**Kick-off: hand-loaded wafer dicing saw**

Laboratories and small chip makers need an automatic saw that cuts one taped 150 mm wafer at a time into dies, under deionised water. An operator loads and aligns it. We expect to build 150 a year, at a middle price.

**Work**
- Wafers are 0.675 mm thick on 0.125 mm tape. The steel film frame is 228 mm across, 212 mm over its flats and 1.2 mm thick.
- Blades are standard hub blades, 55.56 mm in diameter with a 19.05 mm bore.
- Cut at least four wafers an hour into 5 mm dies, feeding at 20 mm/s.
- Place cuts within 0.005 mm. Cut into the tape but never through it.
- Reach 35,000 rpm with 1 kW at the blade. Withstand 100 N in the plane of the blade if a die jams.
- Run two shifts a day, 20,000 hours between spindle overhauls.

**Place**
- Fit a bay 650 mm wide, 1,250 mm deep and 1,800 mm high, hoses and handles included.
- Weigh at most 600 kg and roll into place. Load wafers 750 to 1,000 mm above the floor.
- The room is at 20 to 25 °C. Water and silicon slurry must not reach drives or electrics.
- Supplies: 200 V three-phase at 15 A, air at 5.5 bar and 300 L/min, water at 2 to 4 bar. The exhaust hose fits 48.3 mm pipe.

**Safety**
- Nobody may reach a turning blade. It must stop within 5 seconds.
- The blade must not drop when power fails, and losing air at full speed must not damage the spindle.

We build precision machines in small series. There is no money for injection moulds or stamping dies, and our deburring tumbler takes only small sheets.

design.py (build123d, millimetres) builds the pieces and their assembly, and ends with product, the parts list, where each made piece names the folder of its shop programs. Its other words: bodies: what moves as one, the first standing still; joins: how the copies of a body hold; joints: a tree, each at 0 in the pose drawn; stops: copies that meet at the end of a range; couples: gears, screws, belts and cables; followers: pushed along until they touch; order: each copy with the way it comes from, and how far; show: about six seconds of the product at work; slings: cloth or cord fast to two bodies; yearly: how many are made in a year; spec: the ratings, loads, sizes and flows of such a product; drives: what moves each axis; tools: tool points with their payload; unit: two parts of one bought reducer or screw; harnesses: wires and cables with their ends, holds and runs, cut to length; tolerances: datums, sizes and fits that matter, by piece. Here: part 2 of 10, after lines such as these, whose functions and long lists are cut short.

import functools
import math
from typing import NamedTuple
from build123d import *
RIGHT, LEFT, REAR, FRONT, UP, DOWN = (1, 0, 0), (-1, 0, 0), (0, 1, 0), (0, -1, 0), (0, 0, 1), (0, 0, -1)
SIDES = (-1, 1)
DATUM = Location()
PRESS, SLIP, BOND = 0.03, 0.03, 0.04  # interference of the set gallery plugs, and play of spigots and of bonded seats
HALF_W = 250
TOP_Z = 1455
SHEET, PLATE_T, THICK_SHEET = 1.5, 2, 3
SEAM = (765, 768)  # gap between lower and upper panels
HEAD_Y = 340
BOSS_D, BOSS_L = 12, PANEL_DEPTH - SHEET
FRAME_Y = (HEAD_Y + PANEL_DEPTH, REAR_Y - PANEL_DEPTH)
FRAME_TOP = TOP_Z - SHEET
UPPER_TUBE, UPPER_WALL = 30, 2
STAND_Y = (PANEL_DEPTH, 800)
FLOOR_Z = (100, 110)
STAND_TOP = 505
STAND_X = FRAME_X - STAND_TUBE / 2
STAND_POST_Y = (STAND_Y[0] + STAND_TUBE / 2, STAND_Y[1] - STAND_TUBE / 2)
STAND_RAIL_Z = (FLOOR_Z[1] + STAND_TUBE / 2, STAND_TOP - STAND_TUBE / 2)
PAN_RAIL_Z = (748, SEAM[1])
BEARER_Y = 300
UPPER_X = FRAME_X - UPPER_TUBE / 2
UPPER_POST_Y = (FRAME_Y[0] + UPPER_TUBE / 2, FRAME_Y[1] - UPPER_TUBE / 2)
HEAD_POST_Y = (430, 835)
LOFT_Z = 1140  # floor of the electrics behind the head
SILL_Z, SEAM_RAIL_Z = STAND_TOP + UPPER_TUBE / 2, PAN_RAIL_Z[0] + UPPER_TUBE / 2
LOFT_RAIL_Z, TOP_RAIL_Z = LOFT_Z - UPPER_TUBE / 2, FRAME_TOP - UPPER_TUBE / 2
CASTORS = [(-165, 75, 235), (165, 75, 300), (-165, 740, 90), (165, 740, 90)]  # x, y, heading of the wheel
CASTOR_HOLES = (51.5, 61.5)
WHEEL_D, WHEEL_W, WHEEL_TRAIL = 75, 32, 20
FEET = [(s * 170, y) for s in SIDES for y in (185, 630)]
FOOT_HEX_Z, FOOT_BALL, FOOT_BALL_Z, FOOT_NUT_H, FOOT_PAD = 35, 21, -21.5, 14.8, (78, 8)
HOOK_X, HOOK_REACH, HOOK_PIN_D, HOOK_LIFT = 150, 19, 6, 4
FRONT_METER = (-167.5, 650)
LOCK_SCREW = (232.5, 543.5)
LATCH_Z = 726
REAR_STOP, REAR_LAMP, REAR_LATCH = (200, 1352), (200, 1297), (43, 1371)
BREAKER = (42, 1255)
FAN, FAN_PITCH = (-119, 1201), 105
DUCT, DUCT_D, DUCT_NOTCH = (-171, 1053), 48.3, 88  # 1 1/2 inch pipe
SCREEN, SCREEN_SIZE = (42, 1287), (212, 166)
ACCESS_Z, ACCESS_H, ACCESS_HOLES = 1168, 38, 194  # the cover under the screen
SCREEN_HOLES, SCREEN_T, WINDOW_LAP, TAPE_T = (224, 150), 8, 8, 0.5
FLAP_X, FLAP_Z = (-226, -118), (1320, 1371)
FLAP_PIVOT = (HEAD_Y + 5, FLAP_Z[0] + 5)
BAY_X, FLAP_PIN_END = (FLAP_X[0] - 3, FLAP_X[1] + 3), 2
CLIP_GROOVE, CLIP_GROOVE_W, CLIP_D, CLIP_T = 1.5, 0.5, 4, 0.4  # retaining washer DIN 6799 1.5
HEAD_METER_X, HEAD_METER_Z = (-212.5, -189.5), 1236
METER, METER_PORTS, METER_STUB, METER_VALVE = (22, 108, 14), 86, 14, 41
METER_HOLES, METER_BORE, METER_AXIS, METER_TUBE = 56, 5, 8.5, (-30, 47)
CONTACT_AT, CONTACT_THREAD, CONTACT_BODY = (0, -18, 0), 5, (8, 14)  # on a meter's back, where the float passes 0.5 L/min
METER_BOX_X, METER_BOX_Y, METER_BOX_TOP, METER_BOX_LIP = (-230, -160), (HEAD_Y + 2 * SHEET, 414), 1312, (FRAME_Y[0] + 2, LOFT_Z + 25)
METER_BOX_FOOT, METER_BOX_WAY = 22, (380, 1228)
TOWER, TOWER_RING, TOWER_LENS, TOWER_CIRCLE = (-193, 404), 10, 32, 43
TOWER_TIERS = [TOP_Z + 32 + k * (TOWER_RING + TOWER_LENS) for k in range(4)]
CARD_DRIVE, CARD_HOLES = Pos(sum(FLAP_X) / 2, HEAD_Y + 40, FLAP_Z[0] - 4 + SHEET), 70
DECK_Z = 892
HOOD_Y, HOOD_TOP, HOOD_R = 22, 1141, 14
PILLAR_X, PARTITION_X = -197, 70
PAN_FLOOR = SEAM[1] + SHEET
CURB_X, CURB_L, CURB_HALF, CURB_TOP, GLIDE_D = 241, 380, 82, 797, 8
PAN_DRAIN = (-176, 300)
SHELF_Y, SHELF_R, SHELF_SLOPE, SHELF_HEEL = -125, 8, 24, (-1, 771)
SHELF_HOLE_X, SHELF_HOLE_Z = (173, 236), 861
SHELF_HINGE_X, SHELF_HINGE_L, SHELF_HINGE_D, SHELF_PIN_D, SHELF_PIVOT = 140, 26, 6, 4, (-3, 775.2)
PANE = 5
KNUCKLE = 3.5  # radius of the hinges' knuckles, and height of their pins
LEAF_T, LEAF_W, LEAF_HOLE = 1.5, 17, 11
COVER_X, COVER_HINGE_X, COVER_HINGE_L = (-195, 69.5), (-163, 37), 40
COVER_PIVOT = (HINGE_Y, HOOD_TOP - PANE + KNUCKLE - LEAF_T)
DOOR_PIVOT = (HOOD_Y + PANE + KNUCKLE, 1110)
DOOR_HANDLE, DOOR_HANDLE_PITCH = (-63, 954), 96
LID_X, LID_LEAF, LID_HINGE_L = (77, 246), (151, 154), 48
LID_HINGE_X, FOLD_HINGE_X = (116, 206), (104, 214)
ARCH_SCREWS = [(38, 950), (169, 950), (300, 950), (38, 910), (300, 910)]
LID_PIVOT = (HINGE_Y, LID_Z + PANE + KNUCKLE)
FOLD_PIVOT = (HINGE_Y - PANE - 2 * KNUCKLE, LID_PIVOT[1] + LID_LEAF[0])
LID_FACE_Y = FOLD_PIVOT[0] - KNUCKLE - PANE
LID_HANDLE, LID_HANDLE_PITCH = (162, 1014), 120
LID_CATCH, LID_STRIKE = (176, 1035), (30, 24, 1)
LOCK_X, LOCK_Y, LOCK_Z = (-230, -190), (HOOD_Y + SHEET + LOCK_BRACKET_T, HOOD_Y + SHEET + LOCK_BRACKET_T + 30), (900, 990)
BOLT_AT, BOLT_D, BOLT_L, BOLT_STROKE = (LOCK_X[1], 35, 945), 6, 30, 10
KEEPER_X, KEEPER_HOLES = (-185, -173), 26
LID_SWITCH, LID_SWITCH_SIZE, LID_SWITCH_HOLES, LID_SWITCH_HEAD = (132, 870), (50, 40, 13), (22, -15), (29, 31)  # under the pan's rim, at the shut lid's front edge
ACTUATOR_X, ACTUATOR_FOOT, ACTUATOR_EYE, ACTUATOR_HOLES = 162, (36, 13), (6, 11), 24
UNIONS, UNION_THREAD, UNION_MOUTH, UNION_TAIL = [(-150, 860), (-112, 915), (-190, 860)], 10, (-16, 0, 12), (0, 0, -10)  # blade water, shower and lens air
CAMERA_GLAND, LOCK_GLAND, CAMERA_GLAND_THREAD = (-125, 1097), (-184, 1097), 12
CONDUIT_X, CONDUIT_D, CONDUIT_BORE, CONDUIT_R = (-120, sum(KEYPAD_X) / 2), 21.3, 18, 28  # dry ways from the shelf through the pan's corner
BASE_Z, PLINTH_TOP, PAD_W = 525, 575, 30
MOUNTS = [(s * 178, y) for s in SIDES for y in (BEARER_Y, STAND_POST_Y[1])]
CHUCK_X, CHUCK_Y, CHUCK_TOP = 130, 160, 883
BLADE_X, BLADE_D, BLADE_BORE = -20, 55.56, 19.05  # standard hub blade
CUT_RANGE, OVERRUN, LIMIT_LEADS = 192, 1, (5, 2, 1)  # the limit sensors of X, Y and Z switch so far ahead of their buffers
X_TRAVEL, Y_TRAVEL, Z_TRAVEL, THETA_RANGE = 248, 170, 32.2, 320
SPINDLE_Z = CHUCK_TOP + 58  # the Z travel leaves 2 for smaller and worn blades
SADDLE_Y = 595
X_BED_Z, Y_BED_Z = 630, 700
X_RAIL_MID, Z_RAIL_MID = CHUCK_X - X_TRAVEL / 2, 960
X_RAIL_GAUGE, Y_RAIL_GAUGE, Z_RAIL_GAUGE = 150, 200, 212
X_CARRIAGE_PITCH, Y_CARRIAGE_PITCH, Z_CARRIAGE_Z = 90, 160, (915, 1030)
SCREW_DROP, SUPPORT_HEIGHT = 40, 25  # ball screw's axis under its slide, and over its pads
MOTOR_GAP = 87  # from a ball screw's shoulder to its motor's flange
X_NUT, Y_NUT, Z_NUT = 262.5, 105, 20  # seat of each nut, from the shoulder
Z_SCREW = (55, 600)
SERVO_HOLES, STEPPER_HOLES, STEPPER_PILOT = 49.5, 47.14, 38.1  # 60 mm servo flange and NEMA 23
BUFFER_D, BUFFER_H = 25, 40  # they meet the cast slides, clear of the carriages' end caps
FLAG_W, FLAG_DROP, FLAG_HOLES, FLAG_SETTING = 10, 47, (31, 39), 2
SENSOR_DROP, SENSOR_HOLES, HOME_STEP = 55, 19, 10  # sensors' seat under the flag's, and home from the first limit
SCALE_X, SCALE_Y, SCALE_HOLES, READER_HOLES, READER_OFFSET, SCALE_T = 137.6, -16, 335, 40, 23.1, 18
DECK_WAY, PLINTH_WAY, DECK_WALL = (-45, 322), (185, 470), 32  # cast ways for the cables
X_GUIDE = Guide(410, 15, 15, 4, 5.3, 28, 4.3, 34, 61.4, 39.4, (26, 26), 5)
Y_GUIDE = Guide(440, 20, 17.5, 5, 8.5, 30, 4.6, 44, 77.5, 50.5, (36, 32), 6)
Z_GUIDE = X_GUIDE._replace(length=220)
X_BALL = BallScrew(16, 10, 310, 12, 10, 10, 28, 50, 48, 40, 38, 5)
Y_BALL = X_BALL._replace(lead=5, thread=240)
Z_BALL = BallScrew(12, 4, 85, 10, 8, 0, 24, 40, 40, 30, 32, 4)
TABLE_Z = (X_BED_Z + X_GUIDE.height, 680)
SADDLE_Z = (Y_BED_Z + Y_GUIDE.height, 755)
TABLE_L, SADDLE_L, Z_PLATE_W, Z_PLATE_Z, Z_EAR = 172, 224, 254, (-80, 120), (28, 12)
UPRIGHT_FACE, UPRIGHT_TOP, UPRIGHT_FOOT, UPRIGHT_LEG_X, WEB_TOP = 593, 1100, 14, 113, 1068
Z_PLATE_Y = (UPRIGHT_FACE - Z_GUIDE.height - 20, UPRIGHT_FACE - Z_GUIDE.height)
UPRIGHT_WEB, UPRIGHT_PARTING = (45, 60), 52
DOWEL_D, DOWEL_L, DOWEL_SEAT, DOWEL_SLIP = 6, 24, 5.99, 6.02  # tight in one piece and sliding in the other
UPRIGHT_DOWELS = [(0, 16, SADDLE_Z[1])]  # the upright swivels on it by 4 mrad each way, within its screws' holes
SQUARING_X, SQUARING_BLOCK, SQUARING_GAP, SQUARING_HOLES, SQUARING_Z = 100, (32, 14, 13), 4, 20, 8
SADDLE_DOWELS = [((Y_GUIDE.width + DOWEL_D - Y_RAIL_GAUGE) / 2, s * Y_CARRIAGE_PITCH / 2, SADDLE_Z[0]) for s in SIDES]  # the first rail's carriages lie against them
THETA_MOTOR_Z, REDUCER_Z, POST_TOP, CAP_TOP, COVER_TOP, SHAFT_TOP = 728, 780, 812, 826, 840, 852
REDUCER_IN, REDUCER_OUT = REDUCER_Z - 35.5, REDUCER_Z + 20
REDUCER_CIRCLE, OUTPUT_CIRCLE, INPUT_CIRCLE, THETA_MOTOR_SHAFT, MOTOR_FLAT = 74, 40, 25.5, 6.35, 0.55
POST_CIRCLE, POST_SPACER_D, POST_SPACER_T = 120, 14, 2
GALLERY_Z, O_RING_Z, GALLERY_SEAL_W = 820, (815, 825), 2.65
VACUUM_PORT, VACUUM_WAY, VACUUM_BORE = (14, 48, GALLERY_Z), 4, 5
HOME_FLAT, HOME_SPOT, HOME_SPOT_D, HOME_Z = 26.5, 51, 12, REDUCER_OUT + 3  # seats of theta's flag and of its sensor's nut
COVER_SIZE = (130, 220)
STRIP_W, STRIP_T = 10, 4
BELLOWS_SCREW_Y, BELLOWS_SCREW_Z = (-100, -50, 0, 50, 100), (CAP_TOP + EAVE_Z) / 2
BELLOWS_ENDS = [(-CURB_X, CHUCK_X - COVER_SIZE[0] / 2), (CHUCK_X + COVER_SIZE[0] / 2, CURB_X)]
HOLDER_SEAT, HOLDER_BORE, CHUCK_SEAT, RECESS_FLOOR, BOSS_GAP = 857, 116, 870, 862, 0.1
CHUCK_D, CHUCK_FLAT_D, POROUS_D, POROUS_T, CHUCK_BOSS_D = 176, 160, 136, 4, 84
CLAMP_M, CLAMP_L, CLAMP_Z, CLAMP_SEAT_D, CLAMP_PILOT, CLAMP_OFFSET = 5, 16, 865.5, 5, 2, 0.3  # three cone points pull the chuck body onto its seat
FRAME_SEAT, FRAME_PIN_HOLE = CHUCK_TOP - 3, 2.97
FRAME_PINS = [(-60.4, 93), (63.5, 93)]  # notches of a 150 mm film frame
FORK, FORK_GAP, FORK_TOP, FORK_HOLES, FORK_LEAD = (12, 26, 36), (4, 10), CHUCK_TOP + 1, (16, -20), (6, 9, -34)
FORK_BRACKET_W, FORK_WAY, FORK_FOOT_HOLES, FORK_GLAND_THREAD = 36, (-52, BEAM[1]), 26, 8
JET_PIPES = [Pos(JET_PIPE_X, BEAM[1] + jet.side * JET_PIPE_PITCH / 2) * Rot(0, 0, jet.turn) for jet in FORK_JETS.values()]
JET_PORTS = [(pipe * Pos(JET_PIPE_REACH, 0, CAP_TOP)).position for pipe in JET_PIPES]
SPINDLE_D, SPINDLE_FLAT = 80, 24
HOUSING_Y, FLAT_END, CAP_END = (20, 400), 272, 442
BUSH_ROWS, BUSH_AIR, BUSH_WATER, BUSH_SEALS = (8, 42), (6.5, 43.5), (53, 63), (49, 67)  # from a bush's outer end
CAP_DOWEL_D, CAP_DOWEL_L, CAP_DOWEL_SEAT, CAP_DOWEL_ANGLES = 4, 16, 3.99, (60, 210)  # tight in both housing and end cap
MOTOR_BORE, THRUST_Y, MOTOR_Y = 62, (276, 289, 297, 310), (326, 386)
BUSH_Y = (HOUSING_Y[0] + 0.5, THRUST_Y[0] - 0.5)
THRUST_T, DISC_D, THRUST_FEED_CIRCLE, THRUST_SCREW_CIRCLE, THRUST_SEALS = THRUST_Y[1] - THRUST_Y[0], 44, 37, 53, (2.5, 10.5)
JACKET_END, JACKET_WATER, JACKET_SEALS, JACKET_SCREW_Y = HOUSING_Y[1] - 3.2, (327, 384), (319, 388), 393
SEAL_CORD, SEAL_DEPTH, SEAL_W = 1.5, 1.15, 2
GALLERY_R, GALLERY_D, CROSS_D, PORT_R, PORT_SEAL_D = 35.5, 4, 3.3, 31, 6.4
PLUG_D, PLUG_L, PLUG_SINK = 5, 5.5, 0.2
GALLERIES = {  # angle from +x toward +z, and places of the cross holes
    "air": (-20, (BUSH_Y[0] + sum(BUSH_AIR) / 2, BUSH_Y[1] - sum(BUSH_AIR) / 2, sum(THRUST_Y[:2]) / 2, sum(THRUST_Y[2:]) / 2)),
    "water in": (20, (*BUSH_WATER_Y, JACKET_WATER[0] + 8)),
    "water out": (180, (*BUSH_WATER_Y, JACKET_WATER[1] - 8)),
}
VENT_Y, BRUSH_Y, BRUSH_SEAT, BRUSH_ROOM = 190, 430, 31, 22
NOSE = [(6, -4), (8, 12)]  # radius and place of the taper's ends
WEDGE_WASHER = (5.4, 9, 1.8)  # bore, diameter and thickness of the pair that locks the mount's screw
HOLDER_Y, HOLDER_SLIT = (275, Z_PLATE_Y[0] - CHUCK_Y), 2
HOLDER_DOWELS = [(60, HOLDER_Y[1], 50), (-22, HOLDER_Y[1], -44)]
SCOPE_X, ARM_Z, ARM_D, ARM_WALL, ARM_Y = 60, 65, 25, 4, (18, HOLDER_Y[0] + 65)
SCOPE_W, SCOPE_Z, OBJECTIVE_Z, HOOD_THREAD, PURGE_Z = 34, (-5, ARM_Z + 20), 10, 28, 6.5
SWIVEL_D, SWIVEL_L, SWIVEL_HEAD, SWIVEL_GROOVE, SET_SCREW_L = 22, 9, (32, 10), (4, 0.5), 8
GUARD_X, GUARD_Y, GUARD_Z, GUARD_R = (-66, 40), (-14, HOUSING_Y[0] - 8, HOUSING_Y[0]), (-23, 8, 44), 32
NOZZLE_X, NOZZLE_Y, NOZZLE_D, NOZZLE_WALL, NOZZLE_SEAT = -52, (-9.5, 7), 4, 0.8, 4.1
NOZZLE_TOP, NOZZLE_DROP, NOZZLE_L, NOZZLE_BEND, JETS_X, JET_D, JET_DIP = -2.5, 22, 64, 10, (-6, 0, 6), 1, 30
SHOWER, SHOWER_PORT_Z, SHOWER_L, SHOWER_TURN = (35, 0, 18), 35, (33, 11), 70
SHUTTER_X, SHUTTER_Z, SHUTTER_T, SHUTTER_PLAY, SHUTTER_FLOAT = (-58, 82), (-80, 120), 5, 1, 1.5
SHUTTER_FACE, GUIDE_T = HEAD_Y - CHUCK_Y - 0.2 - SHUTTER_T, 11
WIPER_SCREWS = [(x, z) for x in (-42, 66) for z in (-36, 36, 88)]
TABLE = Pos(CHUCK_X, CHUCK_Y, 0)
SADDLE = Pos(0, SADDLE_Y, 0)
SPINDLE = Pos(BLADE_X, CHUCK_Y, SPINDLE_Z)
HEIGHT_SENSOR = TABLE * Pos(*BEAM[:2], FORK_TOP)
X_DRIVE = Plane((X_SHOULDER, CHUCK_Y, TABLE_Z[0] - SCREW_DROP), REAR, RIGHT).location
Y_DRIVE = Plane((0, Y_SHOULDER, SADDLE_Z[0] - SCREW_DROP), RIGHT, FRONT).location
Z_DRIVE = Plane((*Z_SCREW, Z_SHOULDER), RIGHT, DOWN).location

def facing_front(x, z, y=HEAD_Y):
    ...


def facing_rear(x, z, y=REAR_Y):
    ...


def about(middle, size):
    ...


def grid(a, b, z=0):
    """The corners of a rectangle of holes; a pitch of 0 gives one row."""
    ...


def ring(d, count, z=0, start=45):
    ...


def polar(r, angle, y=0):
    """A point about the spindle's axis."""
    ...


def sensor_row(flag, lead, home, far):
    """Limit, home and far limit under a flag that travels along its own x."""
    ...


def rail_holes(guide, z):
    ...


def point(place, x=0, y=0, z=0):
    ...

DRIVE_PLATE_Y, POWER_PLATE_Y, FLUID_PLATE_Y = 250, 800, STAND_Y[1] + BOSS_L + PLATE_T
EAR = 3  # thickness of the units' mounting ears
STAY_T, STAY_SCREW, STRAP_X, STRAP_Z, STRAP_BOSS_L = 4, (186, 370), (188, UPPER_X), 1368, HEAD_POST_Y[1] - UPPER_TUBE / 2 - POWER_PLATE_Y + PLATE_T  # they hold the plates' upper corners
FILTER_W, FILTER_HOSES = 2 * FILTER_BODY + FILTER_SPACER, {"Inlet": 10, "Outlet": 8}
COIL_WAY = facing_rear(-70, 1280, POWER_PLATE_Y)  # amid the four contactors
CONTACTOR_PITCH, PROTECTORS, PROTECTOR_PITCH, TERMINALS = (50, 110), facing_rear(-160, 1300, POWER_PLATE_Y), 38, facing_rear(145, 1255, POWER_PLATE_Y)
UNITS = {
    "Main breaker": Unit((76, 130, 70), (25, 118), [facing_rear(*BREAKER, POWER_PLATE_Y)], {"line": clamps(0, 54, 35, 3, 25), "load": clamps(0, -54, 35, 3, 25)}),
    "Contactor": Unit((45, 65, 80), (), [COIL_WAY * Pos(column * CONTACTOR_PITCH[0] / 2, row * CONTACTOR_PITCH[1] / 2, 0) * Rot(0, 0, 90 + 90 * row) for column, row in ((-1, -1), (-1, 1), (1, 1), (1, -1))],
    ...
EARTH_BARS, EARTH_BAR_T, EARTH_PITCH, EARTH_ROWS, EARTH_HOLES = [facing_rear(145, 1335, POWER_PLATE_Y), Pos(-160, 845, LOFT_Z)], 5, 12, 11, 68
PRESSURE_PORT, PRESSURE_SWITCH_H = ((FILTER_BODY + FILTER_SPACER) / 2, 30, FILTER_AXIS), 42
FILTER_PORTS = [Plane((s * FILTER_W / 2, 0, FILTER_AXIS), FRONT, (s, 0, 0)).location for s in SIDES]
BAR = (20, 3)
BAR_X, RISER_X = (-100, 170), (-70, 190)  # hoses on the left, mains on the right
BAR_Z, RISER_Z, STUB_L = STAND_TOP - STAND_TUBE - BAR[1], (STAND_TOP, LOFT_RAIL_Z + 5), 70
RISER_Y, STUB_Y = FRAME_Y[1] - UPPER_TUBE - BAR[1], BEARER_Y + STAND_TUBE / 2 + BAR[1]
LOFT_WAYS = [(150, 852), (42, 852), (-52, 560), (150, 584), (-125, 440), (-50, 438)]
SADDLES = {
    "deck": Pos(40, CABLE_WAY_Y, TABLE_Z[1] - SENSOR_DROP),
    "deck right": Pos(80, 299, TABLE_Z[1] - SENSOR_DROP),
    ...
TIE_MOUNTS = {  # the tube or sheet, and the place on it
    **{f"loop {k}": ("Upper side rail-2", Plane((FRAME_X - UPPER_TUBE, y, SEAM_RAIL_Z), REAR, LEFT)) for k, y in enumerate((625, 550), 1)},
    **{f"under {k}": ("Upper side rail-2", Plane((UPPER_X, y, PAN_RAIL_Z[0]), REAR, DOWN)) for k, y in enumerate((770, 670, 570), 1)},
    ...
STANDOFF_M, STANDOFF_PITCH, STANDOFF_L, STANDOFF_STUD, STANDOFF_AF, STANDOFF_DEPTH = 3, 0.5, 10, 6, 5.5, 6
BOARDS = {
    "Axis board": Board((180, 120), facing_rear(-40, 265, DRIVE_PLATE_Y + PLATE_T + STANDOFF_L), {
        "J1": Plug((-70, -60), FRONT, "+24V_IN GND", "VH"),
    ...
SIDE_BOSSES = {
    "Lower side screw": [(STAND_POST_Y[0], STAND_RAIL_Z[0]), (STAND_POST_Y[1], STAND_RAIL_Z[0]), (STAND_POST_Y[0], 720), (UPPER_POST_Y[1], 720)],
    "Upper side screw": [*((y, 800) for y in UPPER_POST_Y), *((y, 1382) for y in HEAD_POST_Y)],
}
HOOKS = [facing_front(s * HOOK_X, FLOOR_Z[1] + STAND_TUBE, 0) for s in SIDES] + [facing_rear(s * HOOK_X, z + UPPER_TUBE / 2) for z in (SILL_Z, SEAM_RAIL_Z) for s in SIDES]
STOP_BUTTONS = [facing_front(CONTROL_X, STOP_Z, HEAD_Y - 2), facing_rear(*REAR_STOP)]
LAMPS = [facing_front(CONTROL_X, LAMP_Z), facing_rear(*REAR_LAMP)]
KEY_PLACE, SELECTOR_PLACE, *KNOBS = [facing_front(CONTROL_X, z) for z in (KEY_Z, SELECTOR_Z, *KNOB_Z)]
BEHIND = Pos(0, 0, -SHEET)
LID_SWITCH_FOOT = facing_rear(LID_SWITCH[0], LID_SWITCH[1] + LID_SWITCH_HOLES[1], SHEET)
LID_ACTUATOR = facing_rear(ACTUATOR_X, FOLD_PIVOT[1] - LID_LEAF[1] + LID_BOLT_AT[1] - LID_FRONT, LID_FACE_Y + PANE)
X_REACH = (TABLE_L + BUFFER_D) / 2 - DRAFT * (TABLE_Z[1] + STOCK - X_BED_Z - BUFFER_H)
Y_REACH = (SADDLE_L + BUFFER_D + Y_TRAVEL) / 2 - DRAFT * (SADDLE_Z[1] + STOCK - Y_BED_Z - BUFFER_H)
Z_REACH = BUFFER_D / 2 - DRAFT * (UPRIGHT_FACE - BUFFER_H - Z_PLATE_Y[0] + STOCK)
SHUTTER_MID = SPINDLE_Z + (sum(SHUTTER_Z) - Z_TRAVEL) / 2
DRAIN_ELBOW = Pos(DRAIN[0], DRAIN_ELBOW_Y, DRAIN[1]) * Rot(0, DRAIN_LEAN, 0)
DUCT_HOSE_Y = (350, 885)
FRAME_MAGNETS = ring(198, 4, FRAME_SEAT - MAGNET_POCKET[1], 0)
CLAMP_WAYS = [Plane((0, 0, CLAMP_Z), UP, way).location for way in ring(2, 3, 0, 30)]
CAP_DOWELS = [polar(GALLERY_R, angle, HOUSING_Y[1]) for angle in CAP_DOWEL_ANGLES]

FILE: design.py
FLAGS = [TABLE * Pos(-7, 123, TABLE_Z[1]), SADDLE * Pos(-136, -30, SADDLE_Z[1]) * Rot(0, 0, 90), Plane((144, Z_PLATE_Y[0], 975), DOWN, FRONT).location]
SCALE = SADDLE * Pos(SCALE_X, SCALE_Y, Y_BED_Z) * Rot(0, 0, 90)
BUSHES = [SPINDLE * facing_rear(0, 0, BUSH_Y[0]), SPINDLE * facing_front(0, 0, BUSH_Y[1])]
THRUST_RINGS = [SPINDLE * facing_rear(0, 0, THRUST_Y[0]), SPINDLE * facing_front(0, 0, THRUST_Y[3])]
BRUSHES = [SPINDLE * Pos(0, BRUSH_Y, 0) * Rot(0, turn, 0) for turn in (0, 180)]
PLUGS = [(angle + 180, y) for angle, places in GALLERIES.values() for y in places] + [(90, VENT_Y)]
UNION_PLACES = [Plane((x, HEAD_Y, z), DOWN, FRONT).location for x, z in UNIONS]
MOTORS = {  # flange, length, and place with the socket on its +y side
    "X motor": (60, 80, X_DRIVE * Pos(0, 0, -MOTOR_GAP)),
    "Y motor": (56.4, 76, Y_DRIVE * Pos(0, 0, -MOTOR_GAP)),
    "Z motor": (56.4, 91, Z_DRIVE * Pos(0, 0, -MOTOR_GAP)),
    "Theta motor": (56.4, 41, TABLE * Pos(0, 0, THETA_MOTOR_Z)),
}
MOTOR_SOCKET = (18, 9, 16)
SOCKETS = {"Lamp holder": (16, 21, 24, 2), "Key switch contacts": (19, 26, 34, 3), "Selector contacts": (16, 21, 28, 2), "Light potentiometer": (9, 22, 18, 3), "Stop button contacts": (22, 32, 40, 4)}  # thread, body, depth, tabs
TAB_PITCH, TAB = 6.5, (0.8, 2.8, 6)

PLACES = {
    "Stand rear post": [Pos(s * STAND_X, STAND_POST_Y[1], (FLOOR_Z[1] + STAND_TOP) / 2) for s in SIDES],
    "Stand left post": [Pos(-STAND_X, STAND_POST_Y[0], (FLOOR_Z[1] + PAN_RAIL_Z[0]) / 2)],
    "Stand right post": [Pos(STAND_X, STAND_POST_Y[0], (FLOOR_Z[1] + PAN_RAIL_Z[0]) / 2)],
    "Stand lower rail": [Pos(s * STAND_X, sum(STAND_Y) / 2, STAND_RAIL_Z[0]) for s in SIDES],
    "Stand upper rail": [Pos(s * STAND_X, sum(STAND_Y) / 2, STAND_RAIL_Z[1]) for s in SIDES],
    "Stand cross rail": [*(Pos(0, y, z) for z in STAND_RAIL_Z for y in STAND_POST_Y), Pos(0, BEARER_Y, STAND_RAIL_Z[1])],
    "Pan rail": [Pos(0, STAND_POST_Y[0], sum(PAN_RAIL_Z) / 2)],
    "Base pad": [Pos(x, y, STAND_TOP) for x, y in MOUNTS],
    "Sill": [Pos(s * UPPER_X, sum(FRAME_Y) / 2, SILL_Z) * Rot(0, 0, 90 + 90 * s) for s in SIDES],
    "Upper post": [Pos(s * UPPER_X, y, (STAND_TOP + UPPER_TUBE + LOFT_Z) / 2) for y in UPPER_POST_Y for s in SIDES],
    "Upper side rail": [Pos(s * UPPER_X, sum(FRAME_Y) / 2, z) for z in (SEAM_RAIL_Z, LOFT_RAIL_Z) for s in SIDES],
    "Upper cross rail": [*(Pos(0, UPPER_POST_Y[1], z) for z in (SILL_Z, SEAM_RAIL_Z, LOFT_RAIL_Z, TOP_RAIL_Z)), *(Pos(0, UPPER_POST_Y[0], z) for z in (LOFT_RAIL_Z, TOP_RAIL_Z))],
    "Head post": [Pos(s * UPPER_X, y, (LOFT_Z + FRAME_TOP - UPPER_TUBE) / 2) for y in HEAD_POST_Y for s in SIDES],
    "Top rail": [Pos(s * UPPER_X, sum(FRAME_Y) / 2, TOP_RAIL_Z) for s in SIDES],
    "Panel hook": HOOKS,
    "Panel pin": [Pos(*point(hook, z=-HOOK_REACH)) for hook in HOOKS],
    "Latch keeper": [facing_front(0, LATCH_Z, 0), facing_rear(0, LATCH_Z)],
    "Panel latch": [facing_front(0, LATCH_Z, 0), facing_rear(0, LATCH_Z), facing_rear(*REAR_LATCH)],
    "Castor plate": [Pos(x, y, FLOOR_Z[0]) for x, y, _ in CASTORS],
    "Castor fork": [Pos(x, y, FLOOR_Z[0]) * Rot(0, 0, turn) for x, y, turn in CASTORS],
    "Castor wheel": [Pos(x, y, WHEEL_D / 2) * Rot(0, 0, turn) * Pos(WHEEL_TRAIL, 0, 0) for x, y, turn in CASTORS],
    "Levelling foot": [Pos(x, y, FOOT_PAD[1] + FOOT_HEX_Z) for x, y in FEET],
    "Foot base": [Pos(x, y, FOOT_PAD[1] + FOOT_HEX_Z) for x, y in FEET],
    "Foot pad": [Pos(x, y, 0) for x, y in FEET],
    "Foot nut": [Pos(x, y, z) for z in (FLOOR_Z[0] - FOOT_NUT_H, FLOOR_Z[1]) for x, y in FEET],
    "X rail": [Pos(X_RAIL_MID, CHUCK_Y + s * X_RAIL_GAUGE / 2, X_BED_Z) for s in SIDES],
    "X carriage": [TABLE * Pos(p) for p in grid(X_CARRIAGE_PITCH, X_RAIL_GAUGE, X_BED_Z)],
    "Y rail": [Pos(s * Y_RAIL_GAUGE / 2, SADDLE_Y, Y_BED_Z) * Rot(0, 0, 90) for s in SIDES],
    "Y carriage": [SADDLE * Pos(p) * Rot(0, 0, 90) for p in grid(Y_RAIL_GAUGE, Y_CARRIAGE_PITCH, Y_BED_Z)],
    "Z rail": [Plane((s * Z_RAIL_GAUGE / 2, UPRIGHT_FACE, Z_RAIL_MID), UP, FRONT).location for s in SIDES],
    "Z carriage": [Plane((s * Z_RAIL_GAUGE / 2, UPRIGHT_FACE, z), UP, FRONT).location for s in SIDES for z in Z_CARRIAGE_Z],
    "Stop buffer": [
        *(Pos(x, CHUCK_Y - X_RAIL_GAUGE / 2 + 6, X_BED_Z) for x in (CHUCK_X - X_TRAVEL - X_REACH, CHUCK_X + X_REACH)),
        *(Pos(37 - Y_RAIL_GAUGE / 2, SADDLE_Y + s * Y_REACH, Y_BED_Z) for s in SIDES),
        *(facing_front(-UPRIGHT_LEG_X, SPINDLE_Z + z, UPRIGHT_FACE) for z in (Z_PLATE_Z[0] - Z_TRAVEL - Z_REACH, Z_PLATE_Z[1] + Z_EAR[1] + Z_REACH)),
    ],
    "Fixed support": [X_DRIVE, Y_DRIVE],
    "Fixed support inner": [X_DRIVE, Y_DRIVE],
    "Bearing lock nut": [X_DRIVE, Y_DRIVE],
    "Free support": [X_DRIVE * Pos(0, 0, X_BALL.thread + 4), Y_DRIVE * Pos(0, 0, Y_BALL.thread + 4)],
    "Free support inner": [X_DRIVE * Pos(0, 0, X_BALL.thread + 4), Y_DRIVE * Pos(0, 0, Y_BALL.thread + 4)],
    "Nut bracket": [X_DRIVE * Pos(0, 0, X_NUT), Y_DRIVE * Pos(0, 0, Y_NUT)],
    "Gallery O-ring": [TABLE * Pos(0, 0, z) for z in O_RING_Z],
    "Table skirt": [TABLE * Rot(0, 0, turn) for turn in (0, 180)],
    "Frame pin": [TABLE * Pos(x, y, FRAME_SEAT - 5.5) for x, y in FRAME_PINS],
    "Frame magnet": [TABLE * Pos(spot) for spot in FRAME_MAGNETS],
    "Jet pipe": [TABLE * pipe for pipe in JET_PIPES],
    "Jet fitting": [TABLE * Plane(port, RIGHT, DOWN).location for port in JET_PORTS],
    "Theta spacer": [TABLE * Pos(spot) for spot in ring(POST_CIRCLE, 4, TABLE_Z[1])],
    "Chuck set screw": [TABLE * way * Pos(0, 0, (CHUCK_BOSS_D - BOND - CLAMP_SEAT_D) / 2 + CLAMP_OFFSET + CLAMP_M / 8 + CLAMP_L) for way in CLAMP_WAYS],
    "Shaft O-ring": [TABLE * Pos(0, 0, z - SEAL_DEPTH / 2) for z in (SHAFT_TOP, RECESS_FLOOR + BOSS_GAP)],
    "Circlip": [X_DRIVE * Pos(0, 0, X_BALL.thread + 8), Y_DRIVE * Pos(0, 0, Y_BALL.thread + 8)],
    "Sensor flag": FLAGS,
    "Upright dowel": [SADDLE * Pos(spot) * Pos(0, 0, -DOWEL_L / 2) for spot in UPRIGHT_DOWELS],
    "Saddle dowel": [SADDLE * Pos(spot) * Pos(0, 0, -DOWEL_D) for spot in SADDLE_DOWELS],
    "Squaring block": [Pos(s * SQUARING_X, UPRIGHT_FACE - SQUARING_GAP - SQUARING_BLOCK[1] / 2, SADDLE_Z[1]) for s in SIDES],
    "Holder dowel": [SPINDLE * facing_rear(x, z, y - DOWEL_L / 2) for x, y, z in HOLDER_DOWELS],
    "End cap dowel": [SPINDLE * facing_rear(x, z, y - CAP_DOWEL_L / 2) for x, y, z in CAP_DOWELS],
    "Slot sensor": [place for flag, lead, travel in zip(FLAGS, LIMIT_LEADS, ((0, -X_TRAVEL), (Y_TRAVEL / 2, -Y_TRAVEL / 2), (0, Z_TRAVEL))) for place in sensor_row(flag, lead, *travel)],
    "Tie saddle": list(SADDLES.values()),
    "Tie mount": [plane.location for _, plane in TIE_MOUNTS.values()],
    "Cable bar": [Plane((x, STAND_Y[0], BAR_Z), LEFT, REAR).location for x in BAR_X],
    "Cable riser": [Pos(x, RISER_Y, RISER_Z[0]) for x in RISER_X],
    "Cable stub": [Pos(DECK_WAY[0], STUB_Y - BAR[1], STAND_TOP - STUB_L)],
    "Loft grommet": [Pos(x, y, LOFT_Z) for x, y in LOFT_WAYS],
    "Plate grommet": [*(facing_front(-120 + 58 * k, 165, DRIVE_PLATE_Y) for k in range(4)), facing_rear(BAR_X[0], 446, FLUID_PLATE_Y)],
    "Wire grommet": [COIL_WAY, facing_rear(-95, 1162, POWER_PLATE_Y), *(Pos(x, SHEET + CONDUIT_R, PAN_RAIL_Z[0] + UPPER_WALL) for x in CONDUIT_X),
                     Plane((METER_BOX_X[1] + PLATE_T, *METER_BOX_WAY), z_dir=RIGHT).location],
    "Conduit bend": [Pos(x, SHEET, PAN_FLOOR) for x in CONDUIT_X],
    "Water union": UNION_PLACES[:2],
    "Air union": UNION_PLACES[2:],
    "Union nut": [place * Pos(0, 0, -SHEET - 3) for place in UNION_PLACES],
    "Gland nut": [facing_front(*at) * Pos(0, 0, -SHEET - 2.8) for at in (CAMERA_GLAND, LOCK_GLAND)],
    "Camera gland": [facing_front(*CAMERA_GLAND)],
    "Lock gland": [facing_front(*LOCK_GLAND)],
    "Earth bar": EARTH_BARS,
    "Plate stay": [Pos(0, DRIVE_PLATE_Y + PLATE_T + STAY_T / 2, 0) * Rot(0, 0, 90 - 90 * s) for s in SIDES],
    "Plate strap": [facing_front(s * sum(STRAP_X) / 2, STRAP_Z, POWER_PLATE_Y - PLATE_T) * Rot(0, 0, 90 - 90 * s) for s in SIDES],
    "Strap boss": [facing_front(s * UPPER_X, STRAP_Z, POWER_PLATE_Y - PLATE_T) for s in SIDES],
    "Mounting rail": [*(COIL_WAY * Pos(spot) for spot in grid(0, CONTACTOR_PITCH[1])), TERMINALS],
    "Short mounting rail": [PROTECTORS],
    "Pressure switch": [UNITS["Air filter set"].places[0] * Plane(PRESSURE_PORT, RIGHT, REAR).location],
    **{f"{name} elbow": [UNITS["Air filter set"].places[0] * port] for name, port in zip(FILTER_HOSES, FILTER_PORTS)},
    "Standoff": [board.place * Pos(hole) for board in BOARDS.values() for hole in board.holes(-STANDOFF_L)],
    "Air bush": BUSHES,
    "Bush O-ring": [bush * Pos(0, 0, z) for bush in BUSHES for z in BUSH_SEALS],
    "Thrust ring": THRUST_RINGS,
    "Rotor magnet": [SPINDLE * Pos(0, y, 0) for y in (MOTOR_Y[0], sum(MOTOR_Y) / 2)],
    "Bore O-ring": [*(place * Pos(0, 0, z) for place in THRUST_RINGS for z in THRUST_SEALS), *(SPINDLE * facing_rear(0, 0, y) for y in JACKET_SEALS)],
    "Gallery plug": [SPINDLE * Plane(polar(SPINDLE_D / 2 - PLUG_SINK, angle, y), REAR, polar(1, angle)).location for angle, y in PLUGS],
    "Port O-ring": [SPINDLE * Plane(polar(GALLERY_R, angle, HOUSING_Y[1] + 0.375), LEFT, REAR).location for angle, _ in GALLERIES.values()],
    "Spindle fitting": [SPINDLE * Plane(polar(PORT_R, angle, CAP_END), LEFT, REAR).location for angle, _ in GALLERIES.values()],
    **{name: BRUSHES for name in ("Brush holder", "Brush cap", "Brush spring", "Carbon brush")},
    "Nozzle plug": [SPINDLE * Plane((NOZZLE_X + NOZZLE_L, y, -NOZZLE_DROP), z_dir=LEFT).location for y in NOZZLE_Y],
    "Water elbow": [SPINDLE * Plane((x, GUARD_Y[2], z), UP, REAR).location for x, z in ((NOZZLE_X, 0), (SHOWER[0], SHOWER_PORT_Z))],
    "Air elbow": [TABLE * Plane(VACUUM_PORT, DOWN, REAR).location, SPINDLE * Plane((SCOPE_X, -ARM_Y[0], PURGE_Z), UP, FRONT).location],
    "Swivel set screw": [SPINDLE * Plane((SCOPE_X, 0, SCOPE_Z[1] - SWIVEL_L / 2), UP, way).location * Pos(0, 0, SWIVEL_D / 2 - SWIVEL_GROOVE[1] + SET_SCREW_L) for way in (FRONT, LEFT)],
    "Jacket set screw": [SPINDLE * Pos(0, JACKET_SCREW_Y, MOTOR_BORE / 2 - SLIP + SET_SCREW_L)],
    "Shutter guide": [Pos(BLADE_X + x, HEAD_Y, SHUTTER_MID) * Rot(0, turn, 0) for x, turn in zip(SHUTTER_X, (0, 180))],
    "Curb side": [Pos(0, CHUCK_Y, PAN_FLOOR) * Rot(0, 0, turn) for turn in (0, 180)],
    "Glide rail": [Pos(0, CHUCK_Y + s * (CURB_HALF + SHEET / 2), CURB_TOP + GLIDE_D / 2) for s in SIDES],
    "Bellows strip": [Plane((x + 2 * out[0], CHUCK_Y, BELLOWS_SCREW_Z), REAR, out).location for ends in BELLOWS_ENDS for x, out in zip(ends, (RIGHT, LEFT))],
    "Curb end": [Pos(s * (CURB_X + 1), CHUCK_Y, PAN_FLOOR) for s in SIDES],
    "Shelf end": [Pos(s * (HALF_W - SHEET / 2), 0, 0) for s in SIDES],

    "Shelf nut bar": [facing_front(s * sum(SHELF_HOLE_X) / 2, SHELF_HOLE_Z, SHELF_Y + SHEET) * Rot(0, 0, 90 - 90 * s) for s in SIDES],
    **{name: [Pos(s * SHELF_HINGE_X, *SHELF_PIVOT) * Rot(180 - SHELF_SLOPE, 0, 0) * Rot(0, 90 - 90 * s, 0) for s in SIDES] for name in ("Shelf hinge", "Shelf hinge socket")},
    "Cover hinge fork": [*(Pos(x, *COVER_PIVOT) for x in COVER_HINGE_X), *(Pos(x, *DOOR_PIVOT) * Rot(-90, 0, 0) for x in COVER_HINGE_X)],
    "Cover hinge eye": [*(Pos(x, *COVER_PIVOT) for x in COVER_HINGE_X), *(Pos(x, *DOOR_PIVOT) * Rot(-90, 0, 0) for x in COVER_HINGE_X)],
    "Lid hinge fork": [*(Pos(x, *LID_PIVOT) for x in LID_HINGE_X), *(Pos(x, *FOLD_PIVOT) * Rot(-90, 0, 0) for x in FOLD_HINGE_X)],
    "Lid hinge eye": [*(Pos(x, *LID_PIVOT) * Rot(-90, 0, 0) for x in LID_HINGE_X), *(Pos(x, *FOLD_PIVOT) * Rot(90, 0, 0) for x in FOLD_HINGE_X)],
    "Lid hinge pin": [*(Pos(x, *LID_PIVOT) for x in LID_HINGE_X), *(Pos(x, *FOLD_PIVOT) for x in FOLD_HINGE_X)],
    "Lid nut plate": [facing_front(x, FOLD_PIVOT[1] - LEAF_HOLE, LID_FACE_Y) for x in FOLD_HINGE_X],
    "Flap clip": [Plane((x + s * (CLIP_GROOVE_W - CLIP_T), *FLAP_PIVOT), FRONT, (s, 0, 0)).location for s, x in zip(SIDES, BAY_X)],
    "Flap ring": [Plane(((flap + bay - s * SHEET) / 2, *FLAP_PIVOT), z_dir=RIGHT).location for s, flap, bay in zip(SIDES, FLAP_X, BAY_X)],
    "Flowmeter": [*(facing_front(x, HEAD_METER_Z, HEAD_Y + 10) for x in HEAD_METER_X), facing_front(*FRONT_METER, 18)],
    "Stop button body": STOP_BUTTONS,
    "Stop button head": STOP_BUTTONS,
    "Stop button contacts": [STOP_BUTTONS[0] * Pos(0, 0, -2) * BEHIND, STOP_BUTTONS[1] * BEHIND],
    "Lamp holder": [lamp * BEHIND for lamp in LAMPS],
    "Key switch contacts": [KEY_PLACE * BEHIND],
    "Selector contacts": [SELECTOR_PLACE * BEHIND],
    "Light knob": KNOBS,
    "Light knob bush": KNOBS,
    "Light potentiometer": [knob * BEHIND for knob in KNOBS],
    "Tower ring": [Pos(*TOWER, z) for z in TOWER_TIERS[:3]],
    "Duct clip": [facing_rear(*DUCT, y) for y in (DUCT_HOSE_Y[0] + 8, DUCT_HOSE_Y[1] - 17)],
    "Drain clip": [Pos(*PAN_DRAIN, SEAM[1] - 24), DRAIN_ELBOW * Pos(0, 0, 32)],
    **{name: unit.places for name, unit in UNITS.items()},
}
METER_PARTS = {"valve": (0, -METER_VALVE, METER[2]), "knob": (0, -METER_VALVE, METER[2]), "plug": (0, METER_VALVE, METER[2]), "float": (0, METER_TUBE[0], METER_AXIS)}
PLACES.update({f"Flowmeter {name}": [meter * Pos(spot) for meter in PLACES["Flowmeter"]] for name, spot in METER_PARTS.items()})
PLACES["Flow contact"] = [meter * Pos(CONTACT_AT) for meter in PLACES["Flowmeter"][:2]]

# ---- Screws: each set gives its copies and the holes in the pieces that it joins
CAP, BUTTON = "ISO4762", "ISO7380"
PITCH = {3: 0.5, 4: 0.7, 5: 0.8, 6: 1, 8: 1.25, 10: 1.5, 12: 1.75}
CLEAR = {3: 3.4, 4: 4.5, 5: 5.5, 6: 6.6, 8: 9, 10: 11}
CAP_HEAD = {3: 5.5, 4: 7, 5: 8.5, 6: 10, 8: 13, 10: 16}
HEX_KEY = {CAP: {3: 2.5, 4: 3, 5: 4, 6: 5, 8: 6, 10: 8}, BUTTON: {3: 2, 4: 2.5, 5: 3}}


class Screws(NamedTuple):
    """seats: under each head, z pointing out of the work; grip: from there to the thread."""
    standard: str
    d: int
    length: int
    grip: float
    seats: list


def seats(out, points, *places):
    return [place * Plane(p, z_dir=out).location for place in places or [DATUM] for p in points]


def leaf_seats(length, side, places, out=UP):
    return seats(out, [(s * (length / 2 - 10), side * LEAF_HOLE, LEAF_T * (out == UP) - KNUCKLE) for s in SIDES], *places)


def cover_leaf_seats(side, places):
    return leaf_seats(COVER_HINGE_L, side, places[:2], DOWN) + leaf_seats(COVER_HINGE_L, side, places[2:])


def unit_seats(*names):
    return [seat for name in names for seat in seats(UP, grid(*UNITS[name].holes, EAR), *UNITS[name].places)]


RAIL_UNITS = ("Contactor", "Circuit protector", "Terminal block")
DRIVE_UNITS = ("Servo drive", "Stepper driver", "Power supply")
FLUID_UNITS = ("Air manifold", "Air valve block", "Vacuum ejector", "Water tee", "Water regulator", "Water valve", "Flow switch")

SCREWS = {
    # Frame and base
    "Castor screw": Screws(CAP, 8, 12, 3, seats(DOWN, grid(*CASTOR_HOLES, -3), *PLACES["Castor plate"])),
    "Base screw": Screws(CAP, 10, 65, PLINTH_TOP - BASE_Z, seats(UP, [(x, y, PLINTH_TOP) for x, y in MOUNTS])),
    "Sill screw": Screws(CAP, 6, 10, UPPER_WALL, seats(UP, grid(2 * STAND_X, 220, STAND_TOP + UPPER_WALL), Pos(0, sum(FRAME_Y) / 2, 0))),
    # Axes
    **{f"{axis} rail screw": Screws(CAP, g.screw, 16, g.rail_h - g.sink, seats(UP, rail_holes(g, g.rail_h - g.sink), *PLACES[f"{axis} rail"])) for axis, g in zip("XYZ", (X_GUIDE, Y_GUIDE, Z_GUIDE))},
    **{f"{axis} carriage screw": Screws(CAP, g.screw, 4 * g.screw, 3 * g.screw, seats(UP, grid(*g.holes, g.height + 3 * g.screw), *PLACES[f"{axis} carriage"])) for axis, g in zip("XYZ", (X_GUIDE, Y_GUIDE, Z_GUIDE))},
    "Buffer screw": Screws(CAP, 10, 60, BUFFER_H, seats(UP, [(0, 0, BUFFER_H)], *PLACES["Stop buffer"])),
    "Fixed support screw": Screws(CAP, 6, 45, 35, seats(REAR, [(x, 10, z - 14.5) for x, z, _ in grid(46, 13)], *PLACES["Fixed support"])),
    "Free support screw": Screws(CAP, 6, 45, 35, seats(REAR, [(s * 23, 10, 0) for s in SIDES], *PLACES["Free support"])),
    "Ball nut screw": Screws(CAP, 5, 20, 10, seats(DOWN, ring(X_BALL.circle, 4, -10), *PLACES["Nut bracket"])),
    "Nut bracket screw": Screws(CAP, 5, 25, 15, seats(REAR, [(x, SCREW_DROP + 15, z + 15) for x, z, _ in grid(36, 16)], *PLACES["Nut bracket"])),
    "X motor screw": Screws(CAP, 5, 16, 7.5, seats(DOWN, grid(SERVO_HOLES, SERVO_HOLES, -MOTOR_GAP - 7.5), X_DRIVE)),
    "Y motor screw": Screws(CAP, 4, 12, 5, seats(DOWN, grid(STEPPER_HOLES, STEPPER_HOLES, -MOTOR_GAP - 5), Y_DRIVE)),
    "Upright screw": Screws(CAP, 8, 30, UPRIGHT_FOOT, seats(UP, [(s * 62, y, SADDLE_Z[1] + UPRIGHT_FOOT) for s in SIDES for y in (28, 100)], SADDLE)),
    "Squaring block screw": Screws(CAP, 5, 20, SQUARING_BLOCK[2], seats(UP, grid(SQUARING_HOLES, 0, SQUARING_BLOCK[2]), *PLACES["Squaring block"])),
    "Squaring screw": Screws(CAP, 5, 20, 2, seats(FRONT, [(0, -SQUARING_BLOCK[1] / 2 - 2, SQUARING_Z)], *PLACES["Squaring block"])),
    "Z motor screw": Screws(CAP, 4, 80, MOTOR_GAP - 14, seats(DOWN, grid(STEPPER_HOLES, STEPPER_HOLES, -MOTOR_GAP - 5), Z_DRIVE)),
    "Z support screw": Screws(CAP, 4, 20, 10, seats(DOWN, ring(42, 4, -29), Z_DRIVE)),
    "Z nut screw": Screws(CAP, 4, 16, 10, seats(DOWN, ring(Z_BALL.circle, 4, Z_NUT - 10), Z_DRIVE)),
    "Z bracket screw": Screws(CAP, 5, 20, 13, seats(REAR, [(s * 12, Z_SCREW[1] - Z_PLATE_Y[1] + 13, Z_NUT + 12.5) for s in SIDES], Z_DRIVE)),
    "Flag screw": Screws(CAP, 3, 8, SHEET, seats(UP, [(0, -y, SHEET) for y in FLAG_HOLES], *FLAGS)),
    "Sensor screw": Screws(CAP, 3, 10, 3, seats(UP, grid(0, SENSOR_HOLES, 3), *PLACES["Slot sensor"])),
    "Scale screw": Screws(CAP, 4, 25, SCALE_T, seats(UP, [(s * SCALE_HOLES / 2, 2.8, SCALE_T) for s in SIDES], SCALE)),
    "Reader screw": Screws(CAP, 4, 25, SCALE_T, seats(DOWN, [(s * READER_HOLES / 2, -READER_OFFSET, 0) for s in SIDES], SCALE)),
    "Reader bracket screw": Screws(CAP, 4, 20, 12, seats(UP, [(121, SCALE_Y + s * 7, SADDLE_Z[0] + 12) for s in SIDES], SADDLE)),
    "Cable arm screw": Screws(CAP, 4, 10, PLATE_T, seats(UP, [(x, 80, TABLE_Z[1] + PLATE_T) for x in (10, 22)], TABLE)),
    "Saddle arm screw": Screws(CAP, 4, 10, PLATE_T, seats(REAR, [(146, UPRIGHT_PARTING + PLATE_T, z) for z in (945, 972)], SADDLE)),
    "Tie saddle screw": Screws(BUTTON, 4, 6, 2, seats(UP, [(0, 0, 2)], *PLACES["Tie saddle"])),
    # Theta unit
    "Theta post screw": Screws(CAP, 6, 20, 12, seats(UP, ring(POST_CIRCLE, 4, TABLE_Z[1] + 12), TABLE)),
    "Theta motor screw": Screws(CAP, 4, 12, 5, seats(DOWN, grid(STEPPER_HOLES, STEPPER_HOLES, THETA_MOTOR_Z - 5), TABLE)),
    "Input hub screw": Screws(CAP, 3, 12, 8, seats(DOWN, ring(INPUT_CIRCLE, 3, REDUCER_IN - 8, 30), TABLE)),
    "Reducer screw": Screws(CAP, 3, 12, 7, seats(UP, ring(REDUCER_CIRCLE, 12, REDUCER_Z + 7, 0), TABLE)),
    "Theta shaft screw": Screws(CAP, 3, 10, 6, seats(UP, ring(OUTPUT_CIRCLE, 6, REDUCER_OUT + 6, 0), TABLE)),
    "Theta cap screw": Screws(CAP, 4, 16, 9, seats(UP, ring(95, 4, POST_TOP + 9), TABLE)),
    "Table cover screw": Screws(CAP, 4, 16, 9, seats(UP, ring(72, 4, CAP_TOP + 9), TABLE)),
    "Table skirt screw": Screws(BUTTON, 4, 10, SHEET, seats(FRONT, [(s * 45, -COVER_SIZE[1] / 2 - SHEET, BELLOWS_SCREW_Z) for s in SIDES], *PLACES["Table skirt"])),
    "Bellows screw": Screws(BUTTON, 4, 12, 2 + STRIP_T, seats(UP, [(y, 0, STRIP_T) for y in BELLOWS_SCREW_Y], *PLACES["Bellows strip"])),
    "Theta flag screw": Screws(CAP, 3, 5, 0, seats(REAR, [(0, HOME_FLAT, HOME_Z)], TABLE)),
    "Height bracket screw": Screws(BUTTON, 4, 10, THICK_SHEET, seats(UP, grid(0, FORK_FOOT_HOLES, THICK_SHEET), TABLE * Pos(*FORK_WAY, COVER_TOP))),
    "Height sensor screw": Screws(CAP, 3, 20, THICK_SHEET + FORK[0], seats(LEFT, [(-FORK[0] / 2 - THICK_SHEET, s * FORK_HOLES[0] / 2, FORK_HOLES[1]) for s in SIDES], HEIGHT_SENSOR)),
    "Chuck base screw": Screws(CAP, 4, 12, 5, seats(UP, ring(23, 3, SHAFT_TOP + 5, 30), TABLE)),
    "Frame holder screw": Screws(CAP, 4, 10, 5, seats(UP, ring(128, 4, HOLDER_SEAT + 5), TABLE)),
    # Spindle and microscope
    "Holder screw": Screws(CAP, 8, 25, 11, seats(REAR, [(x, HOLDER_Y[1] + 11, z) for x, z in ((38, 38), (38, -38), (-38, -38))], SPINDLE)),
    "Holder clamp screw": Screws(CAP, 6, 30, 19, seats(UP, [(-58, HOLDER_Y[0] + y, 18) for y in (18, 48, 78)], SPINDLE)),
    "Thrust screw": Screws(CAP, 3, 40, THRUST_Y[3] - THRUST_Y[0], seats(REAR, [(x, THRUST_Y[3], z) for x, z, _ in ring(THRUST_SCREW_CIRCLE, 4)], SPINDLE)),
    "End cap screw": Screws(CAP, 4, 50, CAP_END - HOUSING_Y[1], seats(REAR, [polar(GALLERY_R, angle, CAP_END) for angle in (0, 120, 240)], SPINDLE)),
    "Mount screw": Screws(CAP, 5, 12, 4 + WEDGE_WASHER[2], seats(FRONT, [(0, NOSE[0][1] - 4 - WEDGE_WASHER[2], 0)], SPINDLE)),
    "Guard screw": Screws(CAP, 4, 16, 8, seats(FRONT, [(x, HOUSING_Y[0] - 8, z) for x, z in ((-28, 0), (28, 0), (0, 28))], SPINDLE)),
    "Guard cover screw": Screws(CAP, 4, 10, 3, seats(FRONT, [(x, GUARD_Y[0] - THICK_SHEET, 36) for x in (-54, 24)], SPINDLE)),
    "Nozzle block screw": Screws(CAP, 4, 35, GUARD_Y[1] - GUARD_Y[0], seats(FRONT, [(NOZZLE_X + s * 9, GUARD_Y[0], 0) for s in SIDES], SPINDLE)),
    "Arm screw": Screws(CAP, 5, 12, 7.5, seats(UP, [(SCOPE_X, y, ARM_Z + 20) for y in (29, HOLDER_Y[0] + 15, HOLDER_Y[0] + 50)], SPINDLE)),
    "Shutter guide screw": Screws(BUTTON, 3, 16, GUIDE_T, seats(FRONT, [(-4, -GUIDE_T, s * 100) for s in SIDES], *PLACES["Shutter guide"])),
    "Wiper screw": Screws(BUTTON, 3, 8, 2 * SHEET, seats(FRONT, [(x, SHUTTER_FACE - 2 * SHEET, z) for x, z in WIPER_SCREWS], SPINDLE)),
    # Chamber and covers
    "Bulkhead screw": Screws(BUTTON, 4, 10, SHEET, seats(FRONT, [(-UPPER_X, HEAD_Y, 1100), *((s * UPPER_X, HEAD_Y, 865) for s in SIDES)])),
    "Service plate screw": Screws(BUTTON, 3, 6, SHEET, seats(FRONT, [(x, HEAD_Y - SHEET, z) for x in (88, 198) for z in (935, 1000)])),
    "Shelf screw": Screws(BUTTON, 3, 6, SHEET, seats(REAR, [(x, SHEET, DECK_Z - 13) for x in (-150, 0, 200)])),
    "Shelf nose screw": Screws(BUTTON, 4, 8, SHEET, seats(FRONT, [(s * x, SHELF_Y, SHELF_HOLE_Z) for s in SIDES for x in SHELF_HOLE_X])),
    "Curtain screw": Screws(BUTTON, 3, 6, 3, seats(RIGHT, [(PARTITION_X + 3 * SHEET, y, z) for y, z in ARCH_SCREWS])),
    "Cover hinge screw": Screws(BUTTON, 3, 6, LEAF_T, cover_leaf_seats(1, PLACES["Cover hinge fork"]) + cover_leaf_seats(-1, PLACES["Cover hinge eye"])),
    "Lid hinge screw": Screws(BUTTON, 3, 6, LEAF_T, leaf_seats(LID_HINGE_L, 1, PLACES["Lid hinge fork"][:2]) + leaf_seats(LID_HINGE_L, -1, PLACES["Lid hinge eye"])),
    "Nut plate screw": Screws(BUTTON, 3, 10, LEAF_T + PANE, leaf_seats(LID_HINGE_L, 1, PLACES["Lid hinge fork"][2:])),
    "Door handle screw": Screws(BUTTON, 4, 12, PANE, seats(DOWN, grid(DOOR_HANDLE_PITCH, 0, -PANE), facing_front(*DOOR_HANDLE, HOOD_Y))),
    "Lid handle screw": Screws(BUTTON, 4, 12, PANE, seats(DOWN, grid(LID_HANDLE_PITCH, 0, -PANE), facing_front(*LID_HANDLE, LID_FACE_Y))),
    "Lid catch screw": Screws(BUTTON, 3, 8, SHEET, seats(REAR, [(LID_CATCH[0], HEAD_Y, LID_CATCH[1] + s * 6) for s in SIDES])),
    "Guard lock screw": Screws(CAP, 4, 35, LOCK_Y[1] - LOCK_Y[0], seats(REAR, [(LOCK_X[0] + 9, LOCK_Y[1], z) for z in about(BOLT_AT[2], 70)])),
    "Keeper screw": Screws(BUTTON, 3, 6, PLATE_T, seats(REAR, [(sum(KEEPER_X) / 2, HOOD_Y + PANE + PLATE_T, z) for z in about(BOLT_AT[2], KEEPER_HOLES)])),
    "Lid switch screw": Screws(BUTTON, 3, 16, LID_SWITCH_SIZE[2], seats(UP, grid(LID_SWITCH_HOLES[0], 0, LID_SWITCH_SIZE[2]), LID_SWITCH_FOOT)),
    "Actuator screw": Screws(BUTTON, 3, 6, PLATE_T, seats(UP, grid(ACTUATOR_HOLES, 0, PLATE_T), LID_ACTUATOR)),
    # Panels and head
    **{name: Screws(BUTTON, 4, 10, SHEET, [seat for s in SIDES for seat in seats((s, 0, 0), [(s * HALF_W, y, z) for y, z in spots])]) for name, spots in SIDE_BOSSES.items()},
    "Head top screw": Screws(BUTTON, 4, 10, SHEET, seats(FRONT, [(x, HEAD_Y, 1441) for x in (-198, 26, 198)])),
    "Access cover screw": Screws(BUTTON, 4, 10, 2 * SHEET, seats(FRONT, [(x, HEAD_Y - SHEET, ACCESS_Z) for x in about(SCREEN[0], ACCESS_HOLES)])),
    "Top cover screw": Screws(BUTTON, 4, 8, SHEET, seats(UP, grid(0, 300, UPPER_TUBE / 2 + SHEET), *PLACES["Top rail"])),
    "Tower screw": Screws(BUTTON, 3, 6, 3, seats(UP, ring(TOWER_CIRCLE, 3, TOP_Z + 3, 0), Pos(*TOWER, 0))),
    "Lock screw": Screws(BUTTON, 4, 8, SHEET, seats(FRONT, [(LOCK_SCREW[0], BOSS_L, LOCK_SCREW[1])])),
    "Pocket screw": Screws(BUTTON, 3, 6, SHEET, seats(FRONT, [(s * 192, -SHEET, z) for s in SIDES for z in (272, 429)])),
    "Flowmeter screw": Screws(BUTTON, 4, 6, SHEET, seats(DOWN, grid(0, METER_HOLES, -SHEET), *PLACES["Flowmeter"])),
    "Fan screw": Screws(BUTTON, 4, 8, SHEET + 1.5, seats(UP, grid(FAN_PITCH, FAN_PITCH, 1.5), facing_rear(*FAN))),
    "Breaker plate screw": Screws(BUTTON, 3, 12, 8, seats(UP, grid(78, 78, 8), facing_rear(*BREAKER))),
    # Electric and fluid plates
    "Screen screw": Screws(BUTTON, 3, 6, 2, seats(DOWN, grid(*SCREEN_HOLES, -2), facing_front(*SCREEN, FRAME_Y[0]))),
    "Card drive screw": Screws(BUTTON, 3, 6, SHEET, seats(DOWN, grid(CARD_HOLES, 0, -SHEET), CARD_DRIVE)),
    "Loft screw": Screws(CAP, 4, 8, 2, seats(UP, [*((SCREEN[0] + s * 100, 398, LOFT_Z + 2) for s in SIDES), *((s * 170, POWER_PLATE_Y - 20, LOFT_Z + 2) for s in SIDES)])),
    "Meter box screw": Screws(CAP, 4, 8, PLATE_T, seats(UP, [(METER_BOX_X[1] + METER_BOX_FOOT - 7, y, LOFT_Z + PLATE_T) for y in (390, 406)])),
    "Drive plate screw": Screws(CAP, 6, 10, 2, seats(UP, [(s * 120, DRIVE_PLATE_Y + 16, FLOOR_Z[1] + 2) for s in SIDES])),
    "Stay screw": Screws(CAP, 4, 8, PLATE_T, seats(FRONT, [(s * STAY_SCREW[0], DRIVE_PLATE_Y, STAY_SCREW[1]) for s in SIDES])),
    "Strap screw": Screws(CAP, 4, 8, THICK_SHEET, seats(UP, grid(STRAP_X[1] - STRAP_X[0], 0, THICK_SHEET), *PLACES["Plate strap"])),
    "Fluid plate screw": Screws(CAP, 4, 10, 2, seats(REAR, [(s * 140, FLUID_PLATE_Y, z) for z in STAND_RAIL_Z for s in SIDES])),
